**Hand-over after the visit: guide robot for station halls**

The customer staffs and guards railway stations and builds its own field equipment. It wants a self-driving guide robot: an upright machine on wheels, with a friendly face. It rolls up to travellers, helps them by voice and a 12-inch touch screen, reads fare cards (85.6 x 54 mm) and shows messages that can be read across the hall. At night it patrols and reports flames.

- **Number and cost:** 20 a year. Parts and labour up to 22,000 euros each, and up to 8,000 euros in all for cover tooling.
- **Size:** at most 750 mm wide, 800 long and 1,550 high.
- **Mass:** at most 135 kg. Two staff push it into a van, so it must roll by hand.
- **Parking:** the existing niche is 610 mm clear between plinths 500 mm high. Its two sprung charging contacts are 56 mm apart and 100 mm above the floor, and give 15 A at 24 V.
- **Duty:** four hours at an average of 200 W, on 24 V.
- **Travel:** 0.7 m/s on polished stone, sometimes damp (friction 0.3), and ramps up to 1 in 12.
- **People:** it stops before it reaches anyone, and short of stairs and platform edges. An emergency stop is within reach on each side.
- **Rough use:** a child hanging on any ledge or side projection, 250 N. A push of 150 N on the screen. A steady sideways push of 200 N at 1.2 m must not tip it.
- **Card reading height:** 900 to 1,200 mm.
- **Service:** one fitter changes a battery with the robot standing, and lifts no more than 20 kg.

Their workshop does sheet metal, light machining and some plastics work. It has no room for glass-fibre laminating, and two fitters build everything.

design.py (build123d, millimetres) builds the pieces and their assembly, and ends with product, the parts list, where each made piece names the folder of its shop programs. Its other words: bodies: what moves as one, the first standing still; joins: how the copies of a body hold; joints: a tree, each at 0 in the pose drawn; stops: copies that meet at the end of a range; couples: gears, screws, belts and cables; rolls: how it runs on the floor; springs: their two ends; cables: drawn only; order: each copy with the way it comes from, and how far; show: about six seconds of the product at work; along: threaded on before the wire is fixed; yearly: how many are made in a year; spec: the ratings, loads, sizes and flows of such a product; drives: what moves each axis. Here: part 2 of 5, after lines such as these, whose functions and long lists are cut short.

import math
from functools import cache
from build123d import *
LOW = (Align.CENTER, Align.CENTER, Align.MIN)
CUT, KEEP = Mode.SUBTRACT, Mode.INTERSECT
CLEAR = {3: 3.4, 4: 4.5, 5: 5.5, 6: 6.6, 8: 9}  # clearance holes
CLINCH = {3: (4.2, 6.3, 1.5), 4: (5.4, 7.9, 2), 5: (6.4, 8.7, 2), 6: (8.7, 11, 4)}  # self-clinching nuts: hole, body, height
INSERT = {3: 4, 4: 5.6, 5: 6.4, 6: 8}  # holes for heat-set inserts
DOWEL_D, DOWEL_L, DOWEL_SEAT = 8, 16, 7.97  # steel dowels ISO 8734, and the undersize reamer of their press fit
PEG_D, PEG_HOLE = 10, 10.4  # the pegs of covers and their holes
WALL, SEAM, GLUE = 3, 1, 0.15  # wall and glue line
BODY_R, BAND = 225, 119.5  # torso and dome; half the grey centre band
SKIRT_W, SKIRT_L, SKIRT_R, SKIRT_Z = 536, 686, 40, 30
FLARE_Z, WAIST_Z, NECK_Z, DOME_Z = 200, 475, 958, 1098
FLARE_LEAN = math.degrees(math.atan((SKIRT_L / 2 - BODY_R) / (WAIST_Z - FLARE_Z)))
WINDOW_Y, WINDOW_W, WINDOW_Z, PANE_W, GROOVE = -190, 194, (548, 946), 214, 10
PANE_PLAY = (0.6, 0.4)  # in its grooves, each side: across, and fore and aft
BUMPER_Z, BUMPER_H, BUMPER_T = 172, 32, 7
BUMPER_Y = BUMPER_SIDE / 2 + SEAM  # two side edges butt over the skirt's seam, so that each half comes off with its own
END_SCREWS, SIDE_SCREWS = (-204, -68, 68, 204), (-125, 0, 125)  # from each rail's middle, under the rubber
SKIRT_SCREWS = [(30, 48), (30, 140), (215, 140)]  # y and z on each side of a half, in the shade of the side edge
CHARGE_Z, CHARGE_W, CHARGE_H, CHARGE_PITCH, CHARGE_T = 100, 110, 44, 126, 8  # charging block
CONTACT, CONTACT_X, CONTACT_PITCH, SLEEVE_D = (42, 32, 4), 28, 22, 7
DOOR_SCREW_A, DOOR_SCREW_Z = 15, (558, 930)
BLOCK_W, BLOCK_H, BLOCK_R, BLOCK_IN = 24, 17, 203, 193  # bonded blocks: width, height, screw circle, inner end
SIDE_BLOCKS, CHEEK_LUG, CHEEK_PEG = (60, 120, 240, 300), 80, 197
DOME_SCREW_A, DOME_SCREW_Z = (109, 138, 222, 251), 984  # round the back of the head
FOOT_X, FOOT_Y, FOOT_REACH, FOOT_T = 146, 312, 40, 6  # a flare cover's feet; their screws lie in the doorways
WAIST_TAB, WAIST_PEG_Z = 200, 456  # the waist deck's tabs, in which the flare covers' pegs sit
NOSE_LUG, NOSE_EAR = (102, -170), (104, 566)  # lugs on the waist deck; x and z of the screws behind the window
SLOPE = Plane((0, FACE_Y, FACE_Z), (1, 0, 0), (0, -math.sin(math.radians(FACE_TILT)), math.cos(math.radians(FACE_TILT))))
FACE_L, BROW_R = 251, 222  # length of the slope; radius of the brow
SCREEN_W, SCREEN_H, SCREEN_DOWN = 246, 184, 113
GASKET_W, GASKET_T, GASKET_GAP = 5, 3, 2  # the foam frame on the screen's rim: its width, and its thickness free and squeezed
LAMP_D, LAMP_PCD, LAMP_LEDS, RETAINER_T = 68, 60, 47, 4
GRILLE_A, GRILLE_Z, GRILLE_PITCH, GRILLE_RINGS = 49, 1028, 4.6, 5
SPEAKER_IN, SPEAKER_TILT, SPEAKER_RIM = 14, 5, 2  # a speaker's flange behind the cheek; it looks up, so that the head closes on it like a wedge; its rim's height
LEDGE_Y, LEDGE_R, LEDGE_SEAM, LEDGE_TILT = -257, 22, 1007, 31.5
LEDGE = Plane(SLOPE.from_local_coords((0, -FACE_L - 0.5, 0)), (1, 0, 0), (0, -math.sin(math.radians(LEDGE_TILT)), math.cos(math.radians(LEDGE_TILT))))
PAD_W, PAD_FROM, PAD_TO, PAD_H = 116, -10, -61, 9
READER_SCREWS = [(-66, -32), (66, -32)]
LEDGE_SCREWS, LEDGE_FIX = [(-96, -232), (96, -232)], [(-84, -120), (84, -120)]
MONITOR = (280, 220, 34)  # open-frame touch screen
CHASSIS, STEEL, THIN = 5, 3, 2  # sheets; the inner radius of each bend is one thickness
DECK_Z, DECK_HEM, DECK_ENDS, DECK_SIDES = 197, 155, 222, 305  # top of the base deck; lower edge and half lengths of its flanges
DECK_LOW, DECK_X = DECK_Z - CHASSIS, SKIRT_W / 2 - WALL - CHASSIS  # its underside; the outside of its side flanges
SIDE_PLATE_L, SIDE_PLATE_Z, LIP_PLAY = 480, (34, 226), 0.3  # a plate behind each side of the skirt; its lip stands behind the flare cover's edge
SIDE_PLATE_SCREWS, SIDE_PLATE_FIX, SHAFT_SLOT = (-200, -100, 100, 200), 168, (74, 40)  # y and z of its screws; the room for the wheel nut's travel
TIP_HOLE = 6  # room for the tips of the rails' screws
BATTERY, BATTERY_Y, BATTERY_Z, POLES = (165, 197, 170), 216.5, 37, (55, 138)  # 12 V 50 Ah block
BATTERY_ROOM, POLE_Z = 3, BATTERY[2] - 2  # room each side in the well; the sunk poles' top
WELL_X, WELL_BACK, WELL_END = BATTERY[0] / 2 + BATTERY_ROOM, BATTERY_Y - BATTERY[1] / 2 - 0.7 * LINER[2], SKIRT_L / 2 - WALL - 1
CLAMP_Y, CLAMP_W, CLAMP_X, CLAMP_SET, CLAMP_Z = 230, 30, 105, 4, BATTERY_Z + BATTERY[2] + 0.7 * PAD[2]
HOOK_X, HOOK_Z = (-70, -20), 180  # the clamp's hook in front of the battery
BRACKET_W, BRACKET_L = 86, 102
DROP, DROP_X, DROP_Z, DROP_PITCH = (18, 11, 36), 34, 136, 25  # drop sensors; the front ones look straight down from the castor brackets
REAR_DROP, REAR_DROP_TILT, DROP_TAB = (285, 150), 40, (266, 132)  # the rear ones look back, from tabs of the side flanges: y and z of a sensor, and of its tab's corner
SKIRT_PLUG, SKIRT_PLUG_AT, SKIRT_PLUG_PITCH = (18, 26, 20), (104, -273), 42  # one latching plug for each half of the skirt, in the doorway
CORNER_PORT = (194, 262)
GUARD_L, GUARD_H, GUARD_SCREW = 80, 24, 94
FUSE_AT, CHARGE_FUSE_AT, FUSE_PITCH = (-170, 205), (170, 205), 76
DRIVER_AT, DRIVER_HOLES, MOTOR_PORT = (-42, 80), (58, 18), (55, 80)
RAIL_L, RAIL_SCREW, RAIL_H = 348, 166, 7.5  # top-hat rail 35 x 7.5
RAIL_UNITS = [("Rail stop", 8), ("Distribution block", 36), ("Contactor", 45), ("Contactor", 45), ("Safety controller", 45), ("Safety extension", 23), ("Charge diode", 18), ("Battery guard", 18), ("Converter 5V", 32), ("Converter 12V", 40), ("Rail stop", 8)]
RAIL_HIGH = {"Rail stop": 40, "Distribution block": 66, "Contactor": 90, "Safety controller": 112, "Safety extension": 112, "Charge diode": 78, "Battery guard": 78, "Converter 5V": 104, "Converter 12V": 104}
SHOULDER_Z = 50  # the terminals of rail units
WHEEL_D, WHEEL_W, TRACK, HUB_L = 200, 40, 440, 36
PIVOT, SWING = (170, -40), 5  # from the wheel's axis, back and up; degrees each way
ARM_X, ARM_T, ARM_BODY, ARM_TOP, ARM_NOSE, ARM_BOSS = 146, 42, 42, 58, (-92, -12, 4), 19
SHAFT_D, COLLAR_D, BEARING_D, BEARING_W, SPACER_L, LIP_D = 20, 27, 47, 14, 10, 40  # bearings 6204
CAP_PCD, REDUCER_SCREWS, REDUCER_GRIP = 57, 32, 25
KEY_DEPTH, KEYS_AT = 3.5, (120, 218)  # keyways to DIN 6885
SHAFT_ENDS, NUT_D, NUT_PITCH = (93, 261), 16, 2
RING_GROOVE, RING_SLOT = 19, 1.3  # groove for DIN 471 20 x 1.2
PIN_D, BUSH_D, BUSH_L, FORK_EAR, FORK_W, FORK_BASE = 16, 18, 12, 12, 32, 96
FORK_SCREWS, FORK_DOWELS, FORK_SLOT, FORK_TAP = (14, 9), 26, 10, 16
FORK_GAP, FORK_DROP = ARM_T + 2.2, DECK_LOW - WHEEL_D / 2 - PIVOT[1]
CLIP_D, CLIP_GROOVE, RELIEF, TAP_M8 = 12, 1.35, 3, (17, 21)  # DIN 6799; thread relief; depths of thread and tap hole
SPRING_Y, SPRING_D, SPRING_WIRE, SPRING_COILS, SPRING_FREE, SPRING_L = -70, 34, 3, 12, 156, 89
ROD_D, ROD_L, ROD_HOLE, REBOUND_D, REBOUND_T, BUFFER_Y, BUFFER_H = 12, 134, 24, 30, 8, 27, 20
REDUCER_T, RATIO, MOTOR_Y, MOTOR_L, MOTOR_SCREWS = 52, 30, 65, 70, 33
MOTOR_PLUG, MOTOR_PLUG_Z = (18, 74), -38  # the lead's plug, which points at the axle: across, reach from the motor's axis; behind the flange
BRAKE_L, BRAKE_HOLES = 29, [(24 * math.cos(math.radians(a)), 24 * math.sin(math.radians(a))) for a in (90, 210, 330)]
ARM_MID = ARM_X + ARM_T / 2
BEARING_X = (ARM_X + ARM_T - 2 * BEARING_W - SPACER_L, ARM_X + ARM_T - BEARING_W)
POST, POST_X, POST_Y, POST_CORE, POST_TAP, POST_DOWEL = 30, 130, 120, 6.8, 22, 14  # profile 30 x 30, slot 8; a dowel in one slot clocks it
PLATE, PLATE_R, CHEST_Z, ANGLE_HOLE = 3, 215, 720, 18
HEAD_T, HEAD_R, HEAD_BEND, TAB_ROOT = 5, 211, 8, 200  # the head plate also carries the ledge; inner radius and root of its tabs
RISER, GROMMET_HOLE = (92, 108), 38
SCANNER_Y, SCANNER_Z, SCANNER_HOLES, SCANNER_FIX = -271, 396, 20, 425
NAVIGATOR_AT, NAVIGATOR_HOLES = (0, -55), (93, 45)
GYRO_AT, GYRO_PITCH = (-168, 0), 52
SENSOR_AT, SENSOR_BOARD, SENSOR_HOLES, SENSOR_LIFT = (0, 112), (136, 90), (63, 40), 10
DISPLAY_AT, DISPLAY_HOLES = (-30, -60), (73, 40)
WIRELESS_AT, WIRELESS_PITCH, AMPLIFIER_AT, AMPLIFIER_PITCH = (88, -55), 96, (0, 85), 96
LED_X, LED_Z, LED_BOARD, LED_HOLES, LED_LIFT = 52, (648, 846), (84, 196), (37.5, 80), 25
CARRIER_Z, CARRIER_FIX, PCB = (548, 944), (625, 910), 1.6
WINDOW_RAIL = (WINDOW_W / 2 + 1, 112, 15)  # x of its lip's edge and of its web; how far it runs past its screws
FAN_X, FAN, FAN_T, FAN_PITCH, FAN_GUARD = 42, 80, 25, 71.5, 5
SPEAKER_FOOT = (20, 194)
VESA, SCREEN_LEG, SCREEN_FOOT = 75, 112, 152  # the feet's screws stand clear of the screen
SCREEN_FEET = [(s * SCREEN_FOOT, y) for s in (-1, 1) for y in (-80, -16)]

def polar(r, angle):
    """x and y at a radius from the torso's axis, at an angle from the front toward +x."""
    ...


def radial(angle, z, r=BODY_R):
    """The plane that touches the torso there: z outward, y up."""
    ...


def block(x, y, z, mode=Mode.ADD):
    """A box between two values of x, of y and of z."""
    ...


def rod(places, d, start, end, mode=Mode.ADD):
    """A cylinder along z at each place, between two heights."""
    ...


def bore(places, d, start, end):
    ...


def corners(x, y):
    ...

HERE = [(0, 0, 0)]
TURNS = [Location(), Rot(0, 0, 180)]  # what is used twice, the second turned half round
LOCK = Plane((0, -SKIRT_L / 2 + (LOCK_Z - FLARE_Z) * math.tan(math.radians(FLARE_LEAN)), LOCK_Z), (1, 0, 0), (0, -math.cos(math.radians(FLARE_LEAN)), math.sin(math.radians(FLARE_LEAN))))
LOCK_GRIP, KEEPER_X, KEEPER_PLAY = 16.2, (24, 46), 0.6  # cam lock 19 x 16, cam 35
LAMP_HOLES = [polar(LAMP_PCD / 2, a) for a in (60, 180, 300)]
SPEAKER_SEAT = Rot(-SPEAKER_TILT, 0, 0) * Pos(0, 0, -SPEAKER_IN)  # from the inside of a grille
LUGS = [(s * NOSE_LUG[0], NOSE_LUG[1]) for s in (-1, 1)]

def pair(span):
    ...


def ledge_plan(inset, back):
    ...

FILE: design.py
def make_ledge_top():
    back = LEDGE.origin.Y
    bosses = [LEDGE.location * Pos(*at) for at in READER_SCREWS]
    with BuildPart() as lid:
        extrude(Pos(0, 0, LEDGE_SEAM) * ledge_plan(0, back), 100, dir=(0, 0, 1))
        split(bisect_by=LEDGE, keep=Keep.BOTTOM)
        fillet([e for e in lid.faces().sort_by(Axis.Z)[-1].edges() if e.center().Y < back - 1], 4)
        with BuildSketch(Plane(LEDGE.origin, LEDGE.y_dir, LEDGE.x_dir)):  # the raised reader pad
            Polygon((PAD_FROM, 0), (PAD_TO, PAD_H), (PAD_TO, -1), (PAD_FROM, -1), align=None)
        extrude(amount=PAD_W / 2, both=True)
        with BuildPart(mode=CUT):
            extrude(Pos(0, 0, LEDGE_SEAM) * ledge_plan(WALL, 0), 100, dir=(0, 0, 1))
            split(bisect_by=LEDGE.offset(-WALL), keep=Keep.BOTTOM)
            bore(LEDGE_SCREWS, 12, LEDGE_SEAM, LEDGE_SEAM + 100)
            bore(bosses, 9, -9, 0)
        with Locations(LEDGE):  # card slot
            block((2 - PAD_W / 2, PAD_W / 2 - 2), (PAD_TO - 0.5, PAD_TO + 4), (0.3, PAD_H - 2.5), CUT)
        with BuildSketch(Plane(LEDGE.origin, LEDGE.y_dir, LEDGE.x_dir)):  # the pad is hollow over the reader's channel
            Polygon((PAD_TO + 0.5, PAD_H - 3.5), (PAD_TO + 7, PAD_H - 3.5), (PAD_FROM, -WALL), (PAD_FROM, -WALL - 1), (PAD_TO + 0.5, -WALL - 1), align=None)
        extrude(amount=PAD_W / 2 - 2, both=True, mode=CUT)
        with Locations(SLOPE):  # a lip under the face's lower edge
            block((-BAND + 2 * WALL, BAND - 2 * WALL), (-FACE_L - 8, -FACE_L + 10), (-2 * WALL, -WALL))
            block((-BAND + 2 * WALL, BAND - 2 * WALL), (-FACE_L - 8, -FACE_L - 1), (-2 * WALL, -2))
            block((-BAND - 1, BAND + 1), (-FACE_L - 0.3, 0), (-WALL, 5), CUT)
        bore(LEDGE_SCREWS, INSERT[4], LEDGE_SEAM, LEDGE_SEAM + 12)
        bore(bosses, 4, -9, -2)
    return lid.part


# ---------------------------------------------------------------- chassis


def sheet_section(points, t, radius):
    """The section of a bent sheet: one of its faces runs through the points, the metal lies to their left."""
    line = [Vector(*p) for p in points]
    ways = [(b - a).normalized() for a, b in zip(line, line[1:])]
    left = [Vector(-w.Y, w.X) for w in (ways[0], *ways, ways[-1])]
    other = [p + (a + b) * (t / (1 + a.dot(b))) for p, a, b in zip(line, left, left[1:])]
    with BuildSketch() as section:
        Polygon(*line, *other[::-1], align=None)
        for k in range(1, len(line) - 1):
            inner, outer = (other, line) if ways[k - 1].cross(ways[k]).Z > 0 else (line, other)
            fillet(section.vertices().sort_by_distance(inner[k])[0], radius)
            fillet(section.vertices().sort_by_distance(outer[k])[0], radius + t)
    return section.sketch


def bent(plane, points, t, start, end, radius=None):
    """Adds a bent sheet, its section drawn on the plane, from start to end along the plane's normal."""
    extrude(plane.offset(start) * sheet_section(points, t, radius or t), end - start, dir=plane.z_dir)


def hat(half, low, high, foot):
    return [(-foot, low), (-half, low), (-half, high), (half, high), (half, low), (foot, low)]


def both(points):
    """The points, and the same turned half round."""
    return [*points, *[(-x, -y) for x, y in points]]


def around(at, offsets):
    return [(at[0] + x, at[1] + y) for x, y in offsets]


FORK_AT = [(s * ARM_MID, PIVOT[0]) for s in (1, -1)]
FORK_FIX = [at for fork in FORK_AT for at in around(fork, corners(*FORK_SCREWS))]
FORK_PINS = [at for fork in FORK_AT for at in around(fork, both([(FORK_DOWELS, 0)]))]
POST_PINS = corners(POST_X + POST_DOWEL, POST_Y)
SPRINGS, BUFFERS = ([(s * ARM_MID, y) for s in (1, -1)] for y in (SPRING_Y, BUFFER_Y))
BASE_M4 = [*both(around(DRIVER_AT, corners(*DRIVER_HOLES))), *[at for fuse in (FUSE_AT, CHARGE_FUSE_AT) for at in around(fuse, both([(FUSE_PITCH / 2, 0)]))],
           *both([(TRACK / 2, GUARD_SCREW), (TRACK / 2, -GUARD_SCREW)]), *both(around(SKIRT_PLUG_AT, both([(0, SKIRT_PLUG_PITCH / 2)])))]
RAIL_FIX = both([(RAIL_SCREW, 0)])
FEET, FOOT_FIX = (both([(x, FOOT_Y), (x, -FOOT_Y)]) for x in (FOOT_X, FOOT_X - FOOT_REACH))
BASE_M5 = [*RAIL_FIX, *FOOT_FIX]
BASE_M6 = corners(CLAMP_X, CLAMP_Y)
BASE_PORTS = [*both([MOTOR_PORT]), *corners(*CORNER_PORT)]
SIDE_PLATE_SEATS = [Plane.YZ.offset(DECK_X + CHASSIS).location * Pos(y, SIDE_PLATE_FIX) for y in SIDE_PLATE_SCREWS]
SKIRT_TAPS = [(s * y, z) for s in (-1, 1) for y, z in SKIRT_SCREWS]
DROP_HOLES = both([(0, DROP_PITCH / 2)])
REAR_DROPS = [Plane((s * (DECK_X - CHASSIS), *REAR_DROP), (0, -s, 0), (-s, 0, 0)).location * Rot(0, 0, -s * REAR_DROP_TILT) for s in (1, -1)]


def deck_blank():
    x, y = DECK_X, SKIRT_L / 2 - WALL
    with BuildPart() as deck:
        with BuildSketch(Plane.XY.offset(DECK_LOW)):
            quarter = [(x - 2 * CHASSIS, DECK_SIDES), (DECK_ENDS, y - 2 * CHASSIS)]
            Polygon(*both([*quarter, *[(-a, b) for a, b in quarter[::-1]]]), align=None)
        extrude(amount=CHASSIS)
        bent(Plane.XZ, [(x, DECK_HEM), (x, DECK_Z), (-x, DECK_Z), (-x, DECK_HEM)], CHASSIS, -DECK_SIDES, DECK_SIDES)
        bent(Plane.YZ, [(y, DECK_HEM), (y, DECK_Z), (-y, DECK_Z), (-y, DECK_HEM)], CHASSIS, -DECK_ENDS, DECK_ENDS)
        for across in pair((x - CHASSIS, x)):
            block(across, (DROP_TAB[0], DECK_SIDES), (DROP_TAB[1], DECK_HEM))
        with BuildSketch(Plane.XY.offset(DECK_LOW)):
            for d, places in ((CLEAR[8], [*corners(POST_X, POST_Y), *SPRINGS, *BUFFERS]), (CLEAR[6], FORK_FIX), (CLINCH[4][0], BASE_M4), (CLINCH[5][0], BASE_M5), (CLINCH[6][0], BASE_M6), (GROMMET_HOLE, BASE_PORTS)):
                with Locations(*places):
                    Circle(d / 2)
        extrude(amount=CHASSIS, mode=CUT)
        with BuildSketch(Plane.XY.offset(DECK_HEM)):  # the batteries' ways, open to the ends, and the wheels', open to the sides
            with Locations(*both([(0, WELL_BACK + SKIRT_L / 4)])):
                RectangleRounded(2 * WELL_X, SKIRT_L / 2, 3)
            with Locations(*both([((TRACK - WHEEL_W) / 2 - 4 + SKIRT_W / 4, 0)])):
                RectangleRounded(SKIRT_W / 2, 2 * GUARD_L, 5)
        extrude(amount=DECK_Z - DECK_HEM, mode=CUT)
        for turn in TURNS:
            bore([turn * Plane.XZ.location * Pos(at, BUMPER_Z) for at in END_SCREWS if abs(at) > WELL_X], TIP_HOLE, y - CHASSIS, y)
            bore([turn * seat for seat in SIDE_PLATE_SEATS], CLINCH[5][0], -2 * CHASSIS, -CHASSIS)
        bore([sensor * Pos(*at) for sensor in REAR_DROPS for at in DROP_HOLES], CLEAR[4], -CHASSIS, 0)
    return deck.part


def make_base_deck():
    with BuildPart() as deck:
        add(deck_blank())
        bore([*FORK_PINS, *POST_PINS], DOWEL_SEAT, DECK_LOW, DECK_Z)  # reamed after welding
    return deck.part


def side_plate_blank():
    x, (low, top), lean = DECK_X + CHASSIS, SIDE_PLATE_Z, (SKIRT_W / 2 - BODY_R) / (WAIST_Z - FLARE_Z)
    knee = FLARE_Z - LIP_PLAY / lean
    with BuildPart() as plate:
        bent(Plane.XZ, [(x, low), (x, knee), (x - lean * (top - knee), top)], CHASSIS, -SIDE_PLATE_L / 2, SIDE_PLATE_L / 2)
        with BuildSketch(Plane.YZ.offset(DECK_X)):
            with Locations((0, WHEEL_D / 2)):
                SlotOverall(*SHAFT_SLOT, rotation=90)
            with Locations(*[(s * (BUMPER_Y + at), BUMPER_Z) for s in (-1, 1) for at in SIDE_SCREWS if BUMPER_Y + at < SIDE_PLATE_L / 2]):
                Circle(TIP_HOLE / 2)
        extrude(amount=CHASSIS, mode=CUT)
    return plate.part


def make_side_plate():
    """Bridges the wheel's way in the deck's flange, joins the skirt's halves and backs them and the flare cover's edge. Off, it lets the wheel out."""
    with BuildPart() as plate:
        add(side_plate_blank())
        with Locations(*SIDE_PLATE_SEATS):
            CounterSinkHole(CLEAR[5] / 2, 5.6, CHASSIS, counter_sink_angle=90)
        bore([Plane.YZ.offset(DECK_X).location * Pos(*at) for at in SKIRT_TAPS], 5, 0, CHASSIS)  # M5
    return plate.part


def make_battery_well():
    """A channel, open toward -y: with the skirt and the clamp off, the battery slides out on its floor."""
    high, back, end = DECK_LOW - BATTERY_Z, BATTERY_Y - WELL_BACK, BATTERY_Y - WELL_END
    with BuildPart() as well:
        bent(Plane.XZ, [(WELL_X, high), (WELL_X, 0), (-WELL_X, 0), (-WELL_X, high)], CHASSIS, CHASSIS - back, -end)
        bent(Plane.YZ, [(back, 25), (back, 0), (0, 0)], CHASSIS, -65, 65)
        with BuildSketch(Plane.YZ):
            with Locations((0, high / 2)), GridLocations(88, 0, 2, 1):
                RectangleRounded(56, 84, 12)
            with Locations((end, high)):  # clear of the deck's flange
                RectangleRounded(24, 2 * (DECK_LOW - DECK_HEM + 3), 3)
            with Locations((end, CHARGE_Z - BATTERY_Z)):  # the skirt's leads
                RectangleRounded(44, 40, 8)
        extrude(amount=WELL_X + CHASSIS, both=True, mode=CUT)
    return well.part


def make_castor_bracket():
    y, high = BRACKET_L / 2, DECK_LOW - CASTOR_H
    with BuildPart() as bracket:
        bent(Plane.YZ, [(-y, high), (-y, 0), (y, 0), (y, high)], CHASSIS, -BRACKET_W / 2, BRACKET_W / 2)
        bore(corners(CASTOR_HX / 2, CASTOR_HY / 2), CLEAR[8], 0, CHASSIS)
        bore([Plane.XZ.location * Pos(*at) for at in around((0, DROP_Z - CASTOR_H), corners(DROP_X, DROP_PITCH / 2))], CLINCH[4][0], 0, y)
    return bracket.part


def make_battery_clamp():
    top, hook = CLAMP_Z, -BATTERY_Y - BATTERY[1] / 2
    tip = LOCK.from_local_coords((0, 6, STEEL + KEEPER_PLAY / 2 - LOCK_GRIP))
    knee = tip.Y - (tip.Z - top) * math.tan(math.radians(FLARE_LEAN))
    with BuildPart() as clamp:
        bent(Plane.XZ, hat(BATTERY[0] / 2 + 6, DECK_Z, top, CLAMP_X + 12), STEEL, CLAMP_Y - CLAMP_W / 2, CLAMP_Y + CLAMP_W / 2)
        bent(Plane.YZ, [(tip.Y, tip.Z), (knee, top), (-CLAMP_Y, top)], STEEL, *KEEPER_X)  # the door lock's keeper
        bent(Plane.YZ, [(hook, HOOK_Z), (hook, top), (-CLAMP_Y, top)], STEEL, *HOOK_X)
        with BuildSketch(Plane.XY.offset(DECK_Z)):  # slots set the keeper to the door
            with Locations(*[(s * CLAMP_X, -CLAMP_Y) for s in (-1, 1)]):
                SlotCenterToCenter(CLAMP_SET, CLEAR[6], rotation=90)
        extrude(amount=STEEL, mode=CUT)
    return clamp.part


def make_wheel_guard():
    with BuildPart() as guard:
        bent(Plane.YZ, hat(GUARD_L, 0, GUARD_H, GUARD_SCREW + 8), THIN, -WHEEL_W / 2 - 6, WHEEL_W / 2 + 6)
        bore(both([(0, GUARD_SCREW)]), CLEAR[4], 0, THIN)
    return guard.part


CONTACT_SCREWS = [(s * CONTACT_X + t * CONTACT_PITCH / 2, 0) for s in (-1, 1) for t in (-1, 1)]


def make_charging_block():
    with BuildPart() as body:
        with BuildSketch():
            RectangleRounded(CHARGE_PITCH + 16, CHARGE_H + 8, 5)
        extrude(amount=-CHARGE_T)
        with BuildSketch():
            RectangleRounded(CHARGE_W, CHARGE_H, 4)
        extrude(amount=WALL)
        bore(both([(CHARGE_PITCH / 2, 0)]), CLEAR[4], -CHARGE_T, WALL)
        bore(CONTACT_SCREWS, SLEEVE_D + 0.2, -CHARGE_T, WALL)  # brass sleeves carry the screws' force and the current
    return body.part


def make_charging_plate():
    with BuildPart() as plate:
        with BuildSketch():
            RectangleRounded(*CONTACT[:2], 3)
        extrude(amount=CONTACT[2])
        with Locations(*[(x, 0, CONTACT[2]) for x in (-CONTACT_PITCH / 2, CONTACT_PITCH / 2)]):
            CounterSinkHole(CLEAR[4] / 2, 4.5, counter_sink_angle=90)
    return plate.part


# ---------------------------------------------------------------- drive; z runs outward along the axle

CAP_HOLES = [polar(CAP_PCD / 2, a) for a in range(0, 360, 90)]
ARM_WINDOW = [(52, -30), (158, -46), (52, 34)]


def arm_outline():
    nose, under, over = ARM_NOSE
    low, high, end = PIVOT[1] - ARM_BOSS, PIVOT[1] + ARM_BOSS, PIVOT[0] + ARM_BOSS
    with BuildSketch() as outline:
        Polygon((nose, under), (-ARM_BODY, under), (-ARM_BODY, -ARM_BODY), (ARM_BODY, -ARM_BODY), (PIVOT[0] - 14, low), (end, low),
                (end, high), (PIVOT[0] - 22, high), (ARM_BODY, ARM_TOP), (-ARM_BODY, ARM_TOP), (-ARM_BODY, over), (nose, over), align=None)
        fillet(outline.vertices().group_by(Axis.X)[-1], ARM_BOSS - 1)
        fillet(outline.vertices().group_by(Axis.X)[0], 3)
        fillet([v for v in outline.vertices() if -ARM_BODY - 1 < v.X < PIVOT[0] - 10], 9)
        with BuildSketch(mode=CUT) as window:
            Polygon(*ARM_WINDOW, align=None)
            fillet(window.vertices(), 9)
    return outline.sketch


@cache
def make_swing_arm():  # the right drive's
    seat = Plane((SPRING_Y, ARM_NOSE[2], ARM_T / 2), (1, 0, 0), (0, 1, 0))
    with BuildPart() as arm:
        extrude(arm_outline(), ARM_T, dir=(0, 0, 1))
        bore(HERE, LIP_D, 0, ARM_T)
        bore(HERE, BEARING_D, ARM_T - 2 * BEARING_W - SPACER_L, ARM_T)  # 47 H7
        bore([PIVOT], BUSH_D, 0, ARM_T)  # 18 H7
        chamfer([e for e in arm.edges().group_by(Axis.Z)[-1].filter_by(GeomType.CIRCLE) if e.is_closed and e.radius != LIP_D / 2], 0.5)
        chamfer([e for e in arm.edges().group_by(Axis.Z)[0].filter_by(GeomType.CIRCLE) if e.is_closed and e.radius < LIP_D / 4], 0.5)
        bore(corners(REDUCER_SCREWS, REDUCER_SCREWS), CLEAR[6], 0, ARM_T)
        bore(corners(REDUCER_SCREWS, REDUCER_SCREWS), 11, REDUCER_GRIP, ARM_T)
        bore(CAP_HOLES, 4, ARM_T - 9, ARM_T)
        bore(CAP_HOLES, 3.3, ARM_T - 12, ARM_T)
        bore([seat], SPRING_D + 1, -3, 0)
        bore([seat], ROD_HOLE, -20, 0)
    return arm.part


def make_mirrored_swing_arm():  # the left drive's
    with BuildPart() as arm:
        add(mirror(make_swing_arm(), Plane.YZ, mode=Mode.PRIVATE))
    return arm.part


def make_pivot_fork():
    """z = 0 lies against the deck."""
    with BuildPart() as fork:
        with BuildSketch(Plane.XZ) as outline:
            Rectangle(FORK_GAP + 2 * FORK_EAR, FORK_DROP + FORK_W / 2, align=(Align.CENTER, Align.MAX))
            with Locations((0, -FORK_BASE)):
                Rectangle(FORK_GAP, FORK_DROP + FORK_W, align=(Align.CENTER, Align.MAX), mode=CUT)
            fillet(outline.vertices().group_by(Axis.Y)[1], 7)
            chamfer(outline.vertices().group_by(Axis.Y)[0], 1)
        extrude(amount=FORK_W / 2, both=True)
        bore([Plane.YZ.location * Pos(0, -FORK_DROP)], PIN_D, -FORK_GAP, FORK_GAP)  # 16 H7
        chamfer(fork.edges().filter_by(GeomType.CIRCLE).group_by(Axis.X)[-1], 0.5)
        bore(corners(*FORK_SCREWS), 6, -FORK_TAP, 0)
        bore(corners(*FORK_SCREWS), 5, -FORK_TAP - 3, 0)
        bore([(-FORK_DOWELS, 0)], DOWEL_D, -FORK_TAP, 0)  # 8 H7: the dowels set the wheel's toe
        with BuildSketch(), Locations((FORK_DOWELS, 0)):  # the second stands in a slot, which takes up the error of their distance
            SlotOverall(FORK_SLOT, DOWEL_D)
        extrude(amount=-FORK_TAP, mode=CUT)
    return fork.part


def turned(profile):
    """A piece of revolution about z, from its radii and heights."""
    with BuildPart() as piece:
        with BuildSketch(Plane.XZ):
            Polygon(*profile, align=None)
        revolve(axis=Axis.Z)
    return piece.part


PIN_L = FORK_GAP + 2 * FORK_EAR + 0.2  # from the head to the clip's groove
PIN_R = PIN_D / 2 - 0.02
PIN = [(0, -PIN_L - 5), (PIN_R - 1, -PIN_L - 5), (PIN_R, -PIN_L - 4), (PIN_R, 0), (11, 0), (11, 3.5), (10.5, 4), (0, 4)]


def make_pivot_pin():
    with BuildPart() as pin:
        add(turned(PIN))
        with BuildPart(mode=CUT):  # groove for DIN 6799 12
            rod(HERE, PIN_D, -PIN_L - CLIP_GROOVE, -PIN_L)
            bore(HERE, CLIP_D, -PIN_L - CLIP_GROOVE, -PIN_L)
    return pin.part


def shaft_profile():
    inner, outer = SHAFT_ENDS
    free, seat, hub = SHAFT_D / 2 - 0.015, SHAFT_D / 2 + 0.005, TRACK / 2 - WHEEL_W / 2  # sliding seats; 20 k6 in the bearings
    collar, step, first = ARM_X + ARM_T, hub + HUB_L - 1, BEARING_X[0]
    return [(free - 1, inner), (free, inner + 1), (free, first - 1), (seat, first), (seat, collar), (COLLAR_D / 2, collar), (COLLAR_D / 2, hub), (free, hub),
            (free, step - 1), (free - 1, step), (NUT_D / 2, step), (NUT_D / 2, outer - 1.5), (NUT_D / 2 - 1.5, outer)]


def make_wheel_shaft():
    inner, outer = SHAFT_ENDS
    with BuildPart() as shaft:
        add(turned([(0, inner), *shaft_profile(), (0, outer)]))
        with BuildPart(mode=CUT):  # thread relief
            step = shaft_profile()[-3][1]
            rod(HERE, NUT_D + 1, step, step + RELIEF)
            bore(HERE, NUT_D - RELIEF, step, step + RELIEF)
        with BuildPart(mode=CUT):  # a circlip holds the bearings against the collar, so that the reducer floats on its key
            rod(HERE, SHAFT_D + 1, BEARING_X[0] - RING_SLOT, BEARING_X[0])
            bore(HERE, RING_GROOVE, BEARING_X[0] - RING_SLOT, BEARING_X[0])
        with BuildSketch(Plane.XZ.offset(KEY_DEPTH - SHAFT_D / 2)):
            with Locations(*[(0, z) for z in KEYS_AT]):
                SlotOverall(KEY_L, KEY_B, rotation=90)
        extrude(amount=-KEY_B, mode=CUT)
    return shaft.part


def ring(inner, outer, high, edge=0.0):
    with BuildPart() as piece:
        rod(HERE, outer, 0, high)
        bore(HERE, inner, 0, high)
        if edge:
            chamfer(piece.edges().filter_by(GeomType.CIRCLE), edge)
    return piece.part


SPACER = [(SHAFT_D / 2 + 0.1, 0), (COLLAR_D / 2, 0), (COLLAR_D / 2, 3), (LIP_D / 2 - 0.4, 3), (LIP_D / 2 - 0.4, SPACER_L - 3), (COLLAR_D / 2, SPACER_L - 3), (COLLAR_D / 2, SPACER_L), (SHAFT_D / 2 + 0.1, SPACER_L)]


def make_inner_spacer():  # its flange centres it in the outer spacer until the shaft is in
    return turned(SPACER)


def make_outer_spacer():
    return ring(LIP_D, BEARING_D - 0.2, SPACER_L)


def make_bearing_cap():
    with BuildPart() as cap:
        add(ring(LIP_D, CAP_PCD + 13, STEEL))
        bore(CAP_HOLES, CLEAR[4], 0, STEEL)
    return cap.part


def make_spring():
    return ring(SPRING_D - 2 * SPRING_WIRE, SPRING_D, SPRING_L)


SPIGOT_R = SPRING_D / 2 - SPRING_WIRE - 0.4
SEAT = [(ROD_D / 2 + 0.1, 0), (SPRING_D / 2 + 1, 0), (SPRING_D / 2 + 1, 2), (SPIGOT_R, 2), (SPIGOT_R, 9), (SPIGOT_R - 1, 10), (ROD_D / 2 + 0.1, 10)]


def make_spring_seat():
    return turned(SEAT)


def make_spring_rod():
    with BuildPart() as bar:
        rod(HERE, ROD_D, 0, ROD_L)
        chamfer(bar.edges().filter_by(GeomType.CIRCLE), 0.5)
        for end in (Location(), Location((0, 0, ROD_L), (180, 0, 0))):
            bore([end], 8, 0, TAP_M8[0])
            bore([end], 6.8, 0, TAP_M8[1])
    return bar.part


def make_rebound_ring():
    return ring(ROD_D - 0.4, REBOUND_D, REBOUND_T)  # it grips the rod


# ---------------------------------------------------------------- upper frame

POST_L = NECK_Z - HEAD_T - DECK_Z
ANGLE_FIX = corners(POST_X, POST_Y - POST / 2 - ANGLE_HOLE)
RISERS = [(s * RISER[0], RISER[1]) for s in (-1, 1)]
WAIST_M4 = [*around(NAVIGATOR_AT, corners(*NAVIGATOR_HOLES)), *around(GYRO_AT, both([(0, GYRO_PITCH / 2)]))]
SIDE_FIX = [polar(BLOCK_R, a) for a in SIDE_BLOCKS]
TAIL_FIX = [(-x, -y) for x, y in LUGS]
CHEST_M4 = [*around(DISPLAY_AT, corners(*DISPLAY_HOLES)), *around(WIRELESS_AT, both([(0, WIRELESS_PITCH / 2)])), *around(AMPLIFIER_AT, both([(AMPLIFIER_PITCH / 2, 0)]))]
HEAD_PEGS = [polar(CHEEK_PEG, a) for a in (CHEEK_LUG, -CHEEK_LUG)]
NOSE_FIX = [(s * NOSE_EAR[0], NOSE_EAR[1]) for s in (-1, 1)]
SPEAKER_FIX = [tuple(radial(a, 0, SPEAKER_FOOT[1]).from_local_coords((s * SPEAKER_FOOT[0], 0)))[:2] for a in (-GRILLE_A, GRILLE_A) for s in (-1, 1)]
TAB_W = 24
TAB_R = math.sqrt((BODY_R - WALL) ** 2 - (TAB_W / 2) ** 2)
LED_PLANES = [Plane((s * LED_X, -POST_Y - POST / 2 - LED_LIFT, z), (-s, 0, 0), (0, -1, 0)) for s in (-1, 1) for z in LED_Z]
LED_PLUGS = [(27, 60), (27, -60)]  # in and out, on the board's back


def post_outline():
    side = [(-15, -15), (-4.1, -15), (-4.1, -12.9), (-8.25, -12.9), (-8.25, -10.2), (-4.3, -6.25), (4.3, -6.25), (8.25, -10.2), (8.25, -12.9), (4.1, -12.9), (4.1, -15)]
    return both([*side, *[(-y, x) for x, y in side]])


def make_post():
    with BuildPart() as post:
        with BuildSketch():
            Polygon(*post_outline(), align=None)
            Circle(POST_CORE / 2, mode=CUT)
        extrude(amount=POST_L)
        bore(HERE, 8, 0, POST_TAP)
        bore(HERE, 8, POST_L - POST_TAP, POST_L)
    return post.part


def holes(*groups):
    """Cuts round holes from the sketch in hand: a diameter and its places for each group."""
    for d, places in groups:
        with Locations(*places):
            Circle(d / 2, mode=CUT)


def spoke(angle):
    """The upright plane through the torso's axis at that angle: x outward, y up."""
    return Plane((0, 0, 0), (*polar(1, angle), 0), (*polar(1, angle - 90), 0))


def make_waist_deck():
    root = WAIST_TAB - 3 * PLATE - 1
    with BuildPart() as deck:
        with BuildSketch():
            Circle(PLATE_R)
            with Locations(*corners(POST_X, POST_Y)):
                Rectangle(POST + 1, POST + 1, mode=CUT)
            with Locations((0, -155), (0, 182)):  # cooling air
                SlotOverall(130, 26, mode=CUT)
            for turn in TURNS:  # bend reliefs
                with Locations(turn * Pos(root, 0)):
                    Rectangle(PLATE_R - root, TAB_W + 4 + 4 * PLATE, align=(Align.MIN, Align.CENTER), mode=CUT)
            holes((CLEAR[6], ANGLE_FIX), (GROMMET_HOLE, RISERS), (CLINCH[4][0], WAIST_M4), (CLINCH[5][0], TAIL_FIX), (CLEAR[5], SIDE_FIX), (PEG_HOLE, LUGS), (4.2, around(SENSOR_AT, corners(*SENSOR_HOLES))))
        extrude(amount=-PLATE)
        for angle in (90, 270):
            bent(spoke(angle), [(WAIST_TAB, WAIST_PEG_Z - WAIST_Z - 12), (WAIST_TAB, 0), (root - 1, 0)], PLATE, -TAB_W / 2 - 2, TAB_W / 2 + 2, PLATE + 1)
            bore([radial(angle, WAIST_PEG_Z - WAIST_Z, WAIST_TAB)], PEG_HOLE, -PLATE, 0)
    return deck.part


def make_chest_deck():
    with BuildPart() as deck:
        with BuildSketch() as plan:
            Rectangle(2 * POST_X + POST, 2 * POST_Y - POST - 1)
            Rectangle(2 * POST_X - POST - 1, 2 * POST_Y + POST - 2)
            fillet(plan.vertices(), 0.8)
            holes((CLEAR[6], ANGLE_FIX), (GROMMET_HOLE, RISERS), (CLINCH[4][0], CHEST_M4))
        extrude(amount=-PLATE)
    return deck.part

def make_head_plate():
    tabs = (180 - DOOR_SCREW_A, 180 + DOOR_SCREW_A)  # for the rear door
    with BuildPart() as plate:
        with BuildSketch():
            Circle(HEAD_R)
            with Locations((0, WINDOW_Y + 11)):
                Rectangle(2 * HEAD_R, 50, align=(Align.CENTER, Align.MAX), mode=CUT)
            with Locations((0, -48)):  # cooling air for the screen
                RectangleRounded(120, 80, 15, mode=CUT)
            with Locations(*[Rot(0, 0, angle) * Pos(0, -TAB_ROOT) for angle in (*tabs, *DOME_SCREW_A)]):  # bend reliefs
                Rectangle(TAB_W + 2 * HEAD_T, 20, align=(Align.CENTER, Align.MAX), mode=CUT)
            holes((CLEAR[8], corners(POST_X, POST_Y)), (GROMMET_HOLE, RISERS), (CLEAR[5], SIDE_FIX), (PEG_HOLE, HEAD_PEGS), (CLINCH[5][0], [*LEDGE_FIX, *SCREEN_FEET]), (CLINCH[4][0], SPEAKER_FIX))
        extrude(amount=-HEAD_T)
        for angle in tabs:
            bent(spoke(angle), [(TAB_R, DOOR_SCREW_Z[1] - NECK_Z - 10), (TAB_R, 0), (TAB_ROOT - 1, 0)], HEAD_T, -TAB_W / 2, TAB_W / 2, HEAD_BEND)
            bore([radial(angle, DOOR_SCREW_Z[1] - NECK_Z, TAB_R)], CLINCH[5][0], -HEAD_T, 0)
        for angle in DOME_SCREW_A:
            bent(spoke(angle), [(TAB_ROOT - 1, -HEAD_T), (TAB_R, -HEAD_T), (TAB_R, DOME_SCREW_Z - NECK_Z + 10)], HEAD_T, -TAB_W / 2, TAB_W / 2, HEAD_BEND)
            bore([radial(angle, DOME_SCREW_Z - NECK_Z, TAB_R)], CLINCH[5][0], -HEAD_T, 0)
    return plate.part


def make_scanner_bracket():
    back, half, low = -POST_Y - POST / 2, POST_X + POST / 2, SCANNER_Z - STEEL
    with BuildPart() as bracket:
        bent(Plane.YZ, [(back - 10, low), (back, low), (back, SCANNER_FIX + 15)], STEEL, -half, half)
        with BuildSketch(Plane.XY.offset(low)):
            Polygon((-half, back - 10), (-27, SCANNER_Y - 27), (27, SCANNER_Y - 27), (half, back - 10), align=None)
            holes((CLEAR[3], around((0, SCANNER_Y), corners(SCANNER_HOLES, SCANNER_HOLES))), (50, [(-32, back - 48), (32, back - 48)]))
        extrude(amount=STEEL)
        bore([Plane.XZ.location * Pos(s * POST_X, SCANNER_FIX) for s in (-1, 1)], CLEAR[6], -back, STEEL - back)
    return bracket.part


def make_led_carrier():
    """Lies flat: x across, y is the height above the floor."""
    with BuildPart() as carrier:
        with BuildSketch():
            with Locations((0, sum(CARRIER_Z) / 2)):
                RectangleRounded(2 * POST_X + POST, CARRIER_Z[1] - CARRIER_Z[0], 5)
            with Locations(*[(0, z) for z in LED_Z]):
                RectangleRounded(150, 140, 15, mode=CUT)
            holes((CLINCH[5][0], NOSE_FIX), (CLEAR[6], [(s * POST_X, z) for s in (-1, 1) for z in CARRIER_FIX]), (4.2, [at for s in (-1, 1) for z in LED_Z for at in around((s * LED_X, z), corners(*LED_HOLES))]))
        extrude(amount=THIN)
    return carrier.part


def make_window_rail():
    """Backs one long edge of the window. Its foot lies on the LED carrier at z = 0; y runs up, from midway between its screws."""
    lip, web, past = WINDOW_RAIL
    high, half = -WINDOW_Y - 2 * WALL - PANE_PLAY[1] - POST_Y - POST / 2 - THIN, (CARRIER_FIX[1] - CARRIER_FIX[0]) / 2
    with BuildPart() as rail:
        bent(Plane.XZ, [(lip, high - THIN), (web - THIN, high - THIN), (web - THIN, 0), (POST_X + POST / 2, 0)], THIN, -half - past, half + past)
        bore([(POST_X, -half), (POST_X, half)], CLEAR[6], 0, THIN)
    return rail.part


def make_fan_plate():
    with BuildPart() as plate:
        with BuildSketch():
            RectangleRounded(2 * POST_X + POST, FAN + 16, 5)
            holes((CLEAR[6], both([(POST_X, 0)])), (CLINCH[4][0], [at for s in (-1, 1) for at in around((s * FAN_X, 0), corners(FAN_PITCH / 2, FAN_PITCH / 2))]))
            with Locations(*both([(FAN_X, 0)])):  # slots that keep fingers from the blades
                for k in range(-3, 4):
                    with Locations((10 * k, 0)):
                        SlotOverall(2 * round(math.sqrt(38**2 - (10 * k) ** 2)), 7, rotation=90, mode=CUT)
        extrude(amount=THIN)
    return plate.part


MONITOR_AT = SLOPE.location * Pos(0, -SCREEN_DOWN, -WALL - GASKET_GAP)


def make_screen_bracket():
    back = Plane(MONITOR_AT).offset(-MONITOR[2])
    near, far = (back.from_local_coords((0, s * 55, -3 * THIN)) for s in (-1, 1))
    with BuildPart() as bracket:
        bent(Plane(back.origin, (1, 0, 0), -back.y_dir), [(SCREEN_LEG, -3 * THIN), (SCREEN_LEG, 0), (-SCREEN_LEG, 0), (-SCREEN_LEG, -3 * THIN)], THIN, -55, 55)
        with BuildSketch(Plane.YZ.offset(SCREEN_LEG - THIN), Plane.YZ.offset(-SCREEN_LEG)):
            Polygon((near.Y, NECK_Z + 10), (far.Y, NECK_Z + 10), (far.Y, far.Z), (near.Y, near.Z), align=None)
            holes((56, [((near.Y + far.Y) / 2, NECK_Z + 70)]))
        extrude(amount=THIN)
        bent(Plane.XZ, [(SCREEN_LEG - THIN, NECK_Z + 10), (SCREEN_LEG - THIN, NECK_Z), (SCREEN_FOOT + 10, NECK_Z)], THIN, -far.Y, -near.Y)
        bent(Plane.XZ, [(-SCREEN_FOOT - 10, NECK_Z), (THIN - SCREEN_LEG, NECK_Z), (THIN - SCREEN_LEG, NECK_Z + 10)], THIN, -far.Y, -near.Y)
        bore([back.location * Pos(*at) for at in corners(VESA / 2, VESA / 2)], CLEAR[4], -THIN, 0)  # VESA 75
        bore(SCREEN_FEET, CLEAR[5], NECK_Z, NECK_Z + THIN)
    return bracket.part


def make_speaker_bracket():
    """The origin is the inside of the grille, z points out through it; the foot lies on the head plate."""
    foot, screws, top = NECK_Z - GRILLE_Z, SPEAKER_FOOT[1] - BODY_R + WALL, (SPEAKER_SEAT * Pos(0, 30)).position
    heel = top.Z + (top.Y - foot) * math.tan(math.radians(SPEAKER_TILT))
    with BuildPart() as bracket:
        bent(Plane.YZ, [(top.Y, top.Z), (foot, heel), (foot, screws - 7)], THIN, -28, 28)
        bore([SPEAKER_SEAT], SPEAKER_CUT, -THIN, 0)
        bore([SPEAKER_SEAT * Pos(*at) for at in corners(SPEAKER_PITCH / 2, SPEAKER_PITCH / 2)], CLEAR[3], -THIN, 0)
        bore([Plane.XZ.location * Pos(s * SPEAKER_FOOT[0], screws) for s in (-1, 1)], CLEAR[4], -foot - THIN, -foot)
    return bracket.part


# ---------------------------------------------------------------- the maker's boards

SENSOR_PLUGS = {name: (-53 + 10.6 * k, y) for y, names in (
    (-39, ["Ranger 1", "Ranger 2", "Ranger 3", "Ranger 4", "Flame", "Stop", "Dock", "Ranger 5", "Ranger 6", "Ranger 7", "Ranger 8"]),
    (39, [None, None, None, None, "Lamp 1", "Lamp 2", "Lamp 3", "Lamp 4", "Fan 1", "Fan 2", "12V"])) for k, name in enumerate(names) if name}
SENSOR_PLUGS |= {"Host": (-56, 0), "Message": (52, -14), "5V": (56, 14)}


def bare_board(size, screws):
    with BuildPart() as board:
        with BuildSketch():
            RectangleRounded(*size, 2)
            holes((3.2, screws))
        extrude(amount=PCB)
    return board.part


def make_sensor_board():
    return bare_board(SENSOR_BOARD, corners(*SENSOR_HOLES))


def make_led_board():
    return bare_board(LED_BOARD, corners(*LED_HOLES))


def make_lamp_board():
    with BuildPart() as board:
        with BuildSketch():
            Circle(LAMP_D / 2)
            holes((3.2, LAMP_HOLES))
        extrude(amount=PCB)
    return board.part


# ---------------------------------------------------------------- standard parts

CAP_HEADS = {3: (5.5, 3, 2.5), 4: (7, 4, 3), 5: (8.5, 5, 4), 6: (10, 6, 5), 8: (13, 8, 6)}  # across, high, socket
BUTTON_HEADS = {3: (5.7, 1.65, 2), 4: (7.6, 2.2, 2.5), 5: (9.5, 2.75, 3), 6: (10.5, 3.3, 4)}
NUTS = {3: (5.5, 2.4), 4: (7, 3.2), 5: (8, 4.7), 8: (13, 6.8), 16: (24, 14.8)}  # across flats, high


def hexagon(flats, start, end, mode=Mode.ADD):
    with BuildSketch(mode=Mode.PRIVATE) as shape:
        RegularPolygon(flats / 2, 6, major_radius=False)
    extrude(Pos(0, 0, start) * shape.sketch, end - start, dir=(0, 0, 1), mode=mode)


@cache
def make_standard(name):
    """A screw, nut or insert by its standard's name, such as ISO4762 M6x16."""
    kind, size = name.split(" M")
    d, length = (*map(int, size.split("x")), 0)[:2]
    with BuildPart() as part:
        if kind == "ISO4762":
            across, high, socket = CAP_HEADS[d]
            add(turned([(0, -length), (d / 2, -length), (d / 2, 0), (across / 2, 0), (across / 2, 0.9 * high), (across / 2 - 0.1 * high, high), (0, high)]))
            hexagon(socket, 0.45 * high, high, CUT)
        elif kind == "ISO7380":
            across, high, socket = BUTTON_HEADS[d]
            add(turned([(0, -length), (d / 2, -length), (d / 2, 0), (across / 2, 0), (across / 2, 0.15 * high), (0.42 * across, 0.6 * high), (0.65 * socket, high), (0, high)]))
            hexagon(socket, 0.3 * high, high, CUT)
        elif kind == "ISO10642":
            add(turned([(0, -length), (d / 2, -length), (d / 2, -0.62 * d), (1.12 * d, 0), (0, 0)]))
            hexagon(BUTTON_HEADS[d][2], -0.4 * d, 0, CUT)
        elif kind == "ISO4017":
            rod(HERE, d, -length, 0)
            hexagon(NUTS[d][0], 0, 0.66 * d)
        elif kind in ("ISO4032", "ISO10511"):
            flats, high = NUTS[d]
            hexagon(flats, 0, high)
            if kind == "ISO10511":
                rod(HERE, 0.92 * flats, high, high + max(0.3 * d, 1.8))
            bore(HERE, d, 0, 2 * high)
        elif kind == "CLINCH":
            add(turned([(d / 2, -0.9), (CLINCH[d][0] / 2, -0.9), (CLINCH[d][0] / 2, 0), (CLINCH[d][1] / 2, 0), (CLINCH[d][1] / 2, CLINCH[d][2]), (d / 2, CLINCH[d][2])]))
        elif kind == "STANDOFF":
            add(ring(d, 4.2, length))
        elif kind == "INSERT":
            add(make_insert(d, length))
    return part.part


def make_hammer_nut():  # for slot 8 of a 30 profile; z = 0 bears under the lips
    with BuildPart() as nut:
        with BuildSketch(Plane.YZ):
            Polygon((-8, 0), (-8, -2.4), (-6.2, -4.2), (6.2, -4.2), (8, -2.4), (8, 0), (3.9, 0), (3.9, 1.6), (-3.9, 1.6), (-3.9, 0), align=None)
        extrude(amount=3.9, both=True)
        bore(HERE, 6, -5, 2)
    return nut.part


def make_angle():  # z = 0 under the deck, y = 0 against the post
    with BuildPart() as angle:
        with BuildSketch(Plane.YZ):
            Polygon((0, 0), (0, -30), (30, -30 + 24), (30, 0), align=None)
        extrude(amount=14, both=True)
        block((-11, 11), (3, 30), (-30, -6), CUT)
        bore([(0, ANGLE_HOLE)], 6, -6, 0)
        bore([Plane.XZ.location * Pos(0, -ANGLE_HOLE - 2)], CLEAR[6], -3, 0)
    return angle.part


def make_grommet(panel):
    r = GROMMET_HOLE / 2
    return turned([(r - 3, -panel - 2), (r + 2, -panel - 2), (r + 2, -panel), (r, -panel), (r, 0), (r + 2, 0), (r + 2, 2), (r - 3, 2)])


def make_bush():
    return turned([(PIN_D / 2, 1 - BUSH_L), (BUSH_D / 2 - 0.4, 1 - BUSH_L), (BUSH_D / 2, 1.8 - BUSH_L), (BUSH_D / 2, 0), (12, 0), (12, 1), (PIN_D / 2, 1)])


def make_clip():  # DIN 6799 12
    with BuildPart() as clip:
        add(ring(12, 23, 1.3))
        block((0, 12), (-5.2, 5.2), (0, 1.3), CUT)
    return clip.part


RING_T, RING_LUG, RING_B, RING_GAP, RING_HOLE = 1.2, 4, 2.6, 3.6, 2  # DIN 471 20 x 1.2


def make_shaft_circlip():
    inner, across = RING_GROOVE / 2, (RING_GAP + RING_LUG) / 2
    with BuildPart() as clip:
        with BuildSketch():
            with Locations((0, 0.2 * RING_B)):
                Circle(inner + 0.8 * RING_B)
            with Locations((-across, -0.6 * inner), (across, -0.6 * inner)):
                Rectangle(RING_LUG, inner + RING_LUG, align=(Align.CENTER, Align.MAX))
            Circle(inner + RING_LUG, mode=KEEP)
            Circle(inner, mode=CUT)
            Rectangle(RING_GAP, inner + 2 * RING_LUG, align=(Align.CENTER, Align.MAX), mode=CUT)
            holes((RING_HOLE, [(s * across, -math.sqrt((inner + RING_LUG - RING_HOLE) ** 2 - across**2)) for s in (-1, 1)]))
        extrude(amount=RING_T)
    return clip.part


def make_insert(d, length):  # drawn as melted into its hole
    with BuildPart() as insert:
        rod(HERE, INSERT[d], -length, 0)
        bore(HERE, d, -length, 0)
    return insert.part


def make_dowel():
    r = DOWEL_D / 2
    return turned([(0, 0), (r - 0.4, 0), (r, 1), (r, DOWEL_L - 1), (r - 0.4, DOWEL_L), (0, DOWEL_L)])


def make_buffer():
    with BuildPart() as buffer:
        rod(HERE, 30, -BUFFER_H, 0)
        fillet(buffer.edges().group_by(Axis.Z)[0], 1)
        rod(HERE, 8, 0, 16)
    return buffer.part


# ---------------------------------------------------------------- bought units of the running gear


def keyway(start, end):
    block((-KEY_B / 2, KEY_B / 2), (0, SHAFT_D / 2 + 2.8), (start, end), CUT)


def make_wheel_hub():
    with BuildPart() as hub:
        add(turned([(10.5, 0), (24, 0), (26, 14), (76, 14), (78, 0), (85, 0), (85, WHEEL_W), (78, WHEEL_W), (76, 24), (26, 24), (24, HUB_L), (10, HUB_L), (10, 0.5)]))
        keyway(0, WHEEL_W)
        bore([polar(52, a) for a in range(30, 390, 60)], 30, 0, WHEEL_W)
    return hub.part


def make_tyre():
    with BuildPart() as tyre:
        add(ring(170, WHEEL_D, WHEEL_W))
        fillet(tyre.edges().filter_by(GeomType.CIRCLE).group_by(SortBy.RADIUS)[-1], 6)
    return tyre.part


def make_reducer_case():  # z = 0 is the motor's face
    with BuildPart() as case:
        with BuildSketch():
            with Locations((MOTOR_Y / 2 - 1.5, 0)):
                RectangleRounded(MOTOR_Y + 87, 90, 8)
        extrude(amount=REDUCER_T)
        bore(HERE, 78, 12, 40)
        bore([(MOTOR_Y, 0)], 54, 12, 40)
        bore(HERE, 30.2, 0, REDUCER_T)
        bore([(MOTOR_Y, 0)], 20.2, 0, 12)
        bore([(MOTOR_Y, 0)], 50, 0, 3)
        bore(corners(REDUCER_SCREWS, REDUCER_SCREWS), 6, REDUCER_T - 13, REDUCER_T)
        bore(around((MOTOR_Y, 0), corners(MOTOR_SCREWS, MOTOR_SCREWS)), 5, 0, 11)
    return case.part


def make_reducer_output():
    with BuildPart() as output:
        rod(HERE, 30, -2, REDUCER_T)
        rod(HERE, 76.4, 12.2, 39.8)
        bore(HERE, SHAFT_D, -2, REDUCER_T)
        keyway(-2, REDUCER_T)
    return output.part


def make_reducer_input():
    with BuildPart() as gear:
        rod(HERE, 20, 4, 13)
        rod(HERE, 53.2, 12.2, 39.8)
        bore(HERE, 12, 4, 26)
        block((-2, 2), (0, 7.8), (4, 26), CUT)
    return gear.part


def make_motor_case():  # z = 0 is its flange, the body lies below
    with BuildPart() as case:
        with BuildSketch():
            RectangleRounded(80, 80, 6)
            holes((CLEAR[5], corners(MOTOR_SCREWS, MOTOR_SCREWS)))
        extrude(amount=-8)
        rod(HERE, 78, -MOTOR_L, 0)
        rod(HERE, 49.95, 0, 2.5)
        block((30, 46), (-10, 10), (MOTOR_PLUG_Z - 10, MOTOR_PLUG_Z + 10))  # socket
        rod([Plane.YZ.location * Pos(0, MOTOR_PLUG_Z)], MOTOR_PLUG[0], 46, MOTOR_PLUG[1])  # its plug, which grips the lead
        bore(HERE, 45, 12 - MOTOR_L, -12)
        bore(HERE, 12.1, -MOTOR_L, 3)
        bore([(-x, -y) for x, y in BRAKE_HOLES], 3, -MOTOR_L, 8 - MOTOR_L)
    return case.part


def make_motor_rotor():
    with BuildPart() as rotor:
        rod(HERE, 12, 0.5 - MOTOR_L, 24)
        rod(HERE, 44, 12.2 - MOTOR_L, -12.2)
        rod(HERE, 8, -MOTOR_L - BRAKE_L - 14, -MOTOR_L + 1)
        block((-2, 2), (0, 7.5), (6, 22))
        block((-1, 1), (-4.8, 0), (-MOTOR_L - 9, -MOTOR_L - 1))
    return rotor.part


def make_brake_body():  # z = 0 lies on the motor's steel end shield
    with BuildPart() as body:
        rod(HERE, 56, 8.15, BRAKE_L)
        rod(BRAKE_HOLES, 5.5, 0, 9)
        bore(HERE, 15, 0, BRAKE_L)
        bore(BRAKE_HOLES, 3.2, 0, BRAKE_L)
    return body.part


def make_brake_plate():
    with BuildPart() as plate:
        rod(HERE, 55, 5, 8)
        bore(HERE, 15, 5, 8)
        bore(BRAKE_HOLES, 5.9, 5, 8)
    return plate.part


def make_brake_disc():
    with BuildPart() as disc:
        rod(HERE, 40.5, 0, 5)
        rod(HERE, 14, 0, 10)
        bore(HERE, 8, 0, 10)
        block((-1, 1), (0, 5), (0, 10), CUT)
    return disc.part


def make_encoder_case():
    with BuildPart() as case:
        rod(HERE, 56, 0, 1)
        rod(HERE, 38, 0, 18)
        block((-6, 6), (-25, 0), (5, 15))  # socket
        bore(HERE, 14.2, 0, 15)
        bore(HERE, 31, 6.8, 9.2)
        bore(BRAKE_HOLES, 3.2, 0, 1)
    return case.part


def make_encoder_disc():
    with BuildPart() as disc:
        rod(HERE, 14, 1, 14)
        rod(HERE, 30, 7, 9)
        bore(HERE, 8, 1, 14)
    return disc.part


# ---------------------------------------------------------------- bought electrics and fittings


def make_foam(size):  # at its free thickness
    with BuildPart() as strip:
        Box(*size, align=LOW)
    return strip.part


def make_battery():  # its poles lie toward +y; the carrying strap is left off
    with BuildPart() as battery:
        Box(*BATTERY, align=LOW)
        chamfer(battery.edges(), 2)
        poles = [(s * POLES[0], BATTERY_Y - POLES[1]) for s in (-1, 1)]
        with Locations(*[(x + math.copysign(10, x), y + 10, POLE_Z - 10) for x, y in poles]):
            Box(50, 50, 20, align=LOW, mode=CUT)
        rod(poles, 18, POLE_Z - 10, POLE_Z - 6)
        rod(poles, 11, POLE_Z - 10, POLE_Z)
    return battery.part


def make_rail():
    with BuildPart() as rail:
        with BuildSketch(Plane.YZ):
            half = [(13.5, 0), (13.5, RAIL_H - 1), (17.5, RAIL_H - 1), (17.5, RAIL_H), (12.5, RAIL_H), (12.5, 1)]
            Polygon(*half, *[(-y, z) for y, z in half[::-1]], align=None)
        extrude(amount=RAIL_L / 2, both=True)
        bore(RAIL_FIX, CLEAR[5], 0, 1)
    return rail.part


def make_rail_unit(name):  # z = 0 is the rail's underside
    width = dict(RAIL_UNITS)[name]
    high = RAIL_HIGH[name]
    with BuildPart() as unit:
        if name == "Rail stop":
            block((-width / 2, width / 2), (-24, 24), (4, high))
        else:
            block((-width / 2, width / 2), (-42, 42), (4, SHOULDER_Z))
            block((-width / 2, width / 2), (-24, 24), (4, high))
            chamfer(unit.edges().group_by(Axis.Z)[-1], 1.5)
        block((-width, width), (-17.55, 17.55), (RAIL_H - 1.05, RAIL_H), CUT)
        block((-width, width), (-15.5, 15.5), (0, RAIL_H), CUT)
    return unit.part


def make_boxed_unit(size, screws, fins=0, sockets=(), aerial=0):
    """A unit in a case on a 2 mm foot plate; fins on its lid; sockets as x, y and z ranges."""
    foot = [max(size[k], *(2 * abs(at[k]) + 12 for at in screws)) for k in (0, 1)]
    with BuildPart() as unit:
        Box(*size, align=LOW)
        chamfer(unit.edges().group_by(Axis.Z)[-1], 2)
        with BuildSketch():
            Rectangle(*foot)
            holes((CLEAR[4], screws))
        extrude(amount=2)
        if fins:
            with Locations((0, 0, size[2])), GridLocations((size[0] - 16) / fins, 0, fins, 1):
                Box((size[0] - 16) / fins / 2, size[1], 16, mode=CUT)
        for socket in sockets:
            block(*socket)
        if aerial:
            rod([(0, 12 - size[1] / 2)], 9, size[2], size[2] + aerial)
    return unit.part


def rear_sockets(size, xs):
    return [((x - 7, x + 7), (size[1] / 2 - 1, size[1] / 2 + 4), (12, 24)) for x in xs]


DRIVER, NAVIGATOR, DISPLAY = (104, 52, 34), (172, 116, 56), (132, 104, 44)
DRIVER_PLUGS, NAVIGATOR_PLUGS, DISPLAY_PLUGS = (-45, -30, -15, 0, 15, 30, 45), (-70, -50, -30, -10, 10, 70, 30), (-56, -40, -24, 8, 24, 40, 56, -8)
WIRELESS, AMPLIFIER, GYRO, FUSE = (44, 82, 28), (82, 56, 32), (38, 38, 26), (62, 26, 30)


def make_driver():
    return make_boxed_unit(DRIVER, corners(*DRIVER_HOLES), sockets=[((x - 6, x + 6), (-6, 6), (30, DRIVER[2] + 5)) for x in DRIVER_PLUGS])


def make_fuse():
    return make_boxed_unit(FUSE, both([(FUSE_PITCH / 2, 0)]))


def make_skirt_socket():
    wide, long, high = SKIRT_PLUG
    with BuildPart() as socket:
        add(make_boxed_unit(SKIRT_PLUG, both([(0, SKIRT_PLUG_PITCH / 2)])))
        block((3 - wide / 2, wide / 2 - 3), (3 - long / 2, long / 2 - 3), (high - 10, high), CUT)
        block((-1, 1), (long / 2 - 5, long / 2 - 3), (high - 10, high))  # key
        block((-4, 4), (-long / 2 - 0.8, -long / 2), (high - 8, high - 5))  # the latch's catch
    return socket.part
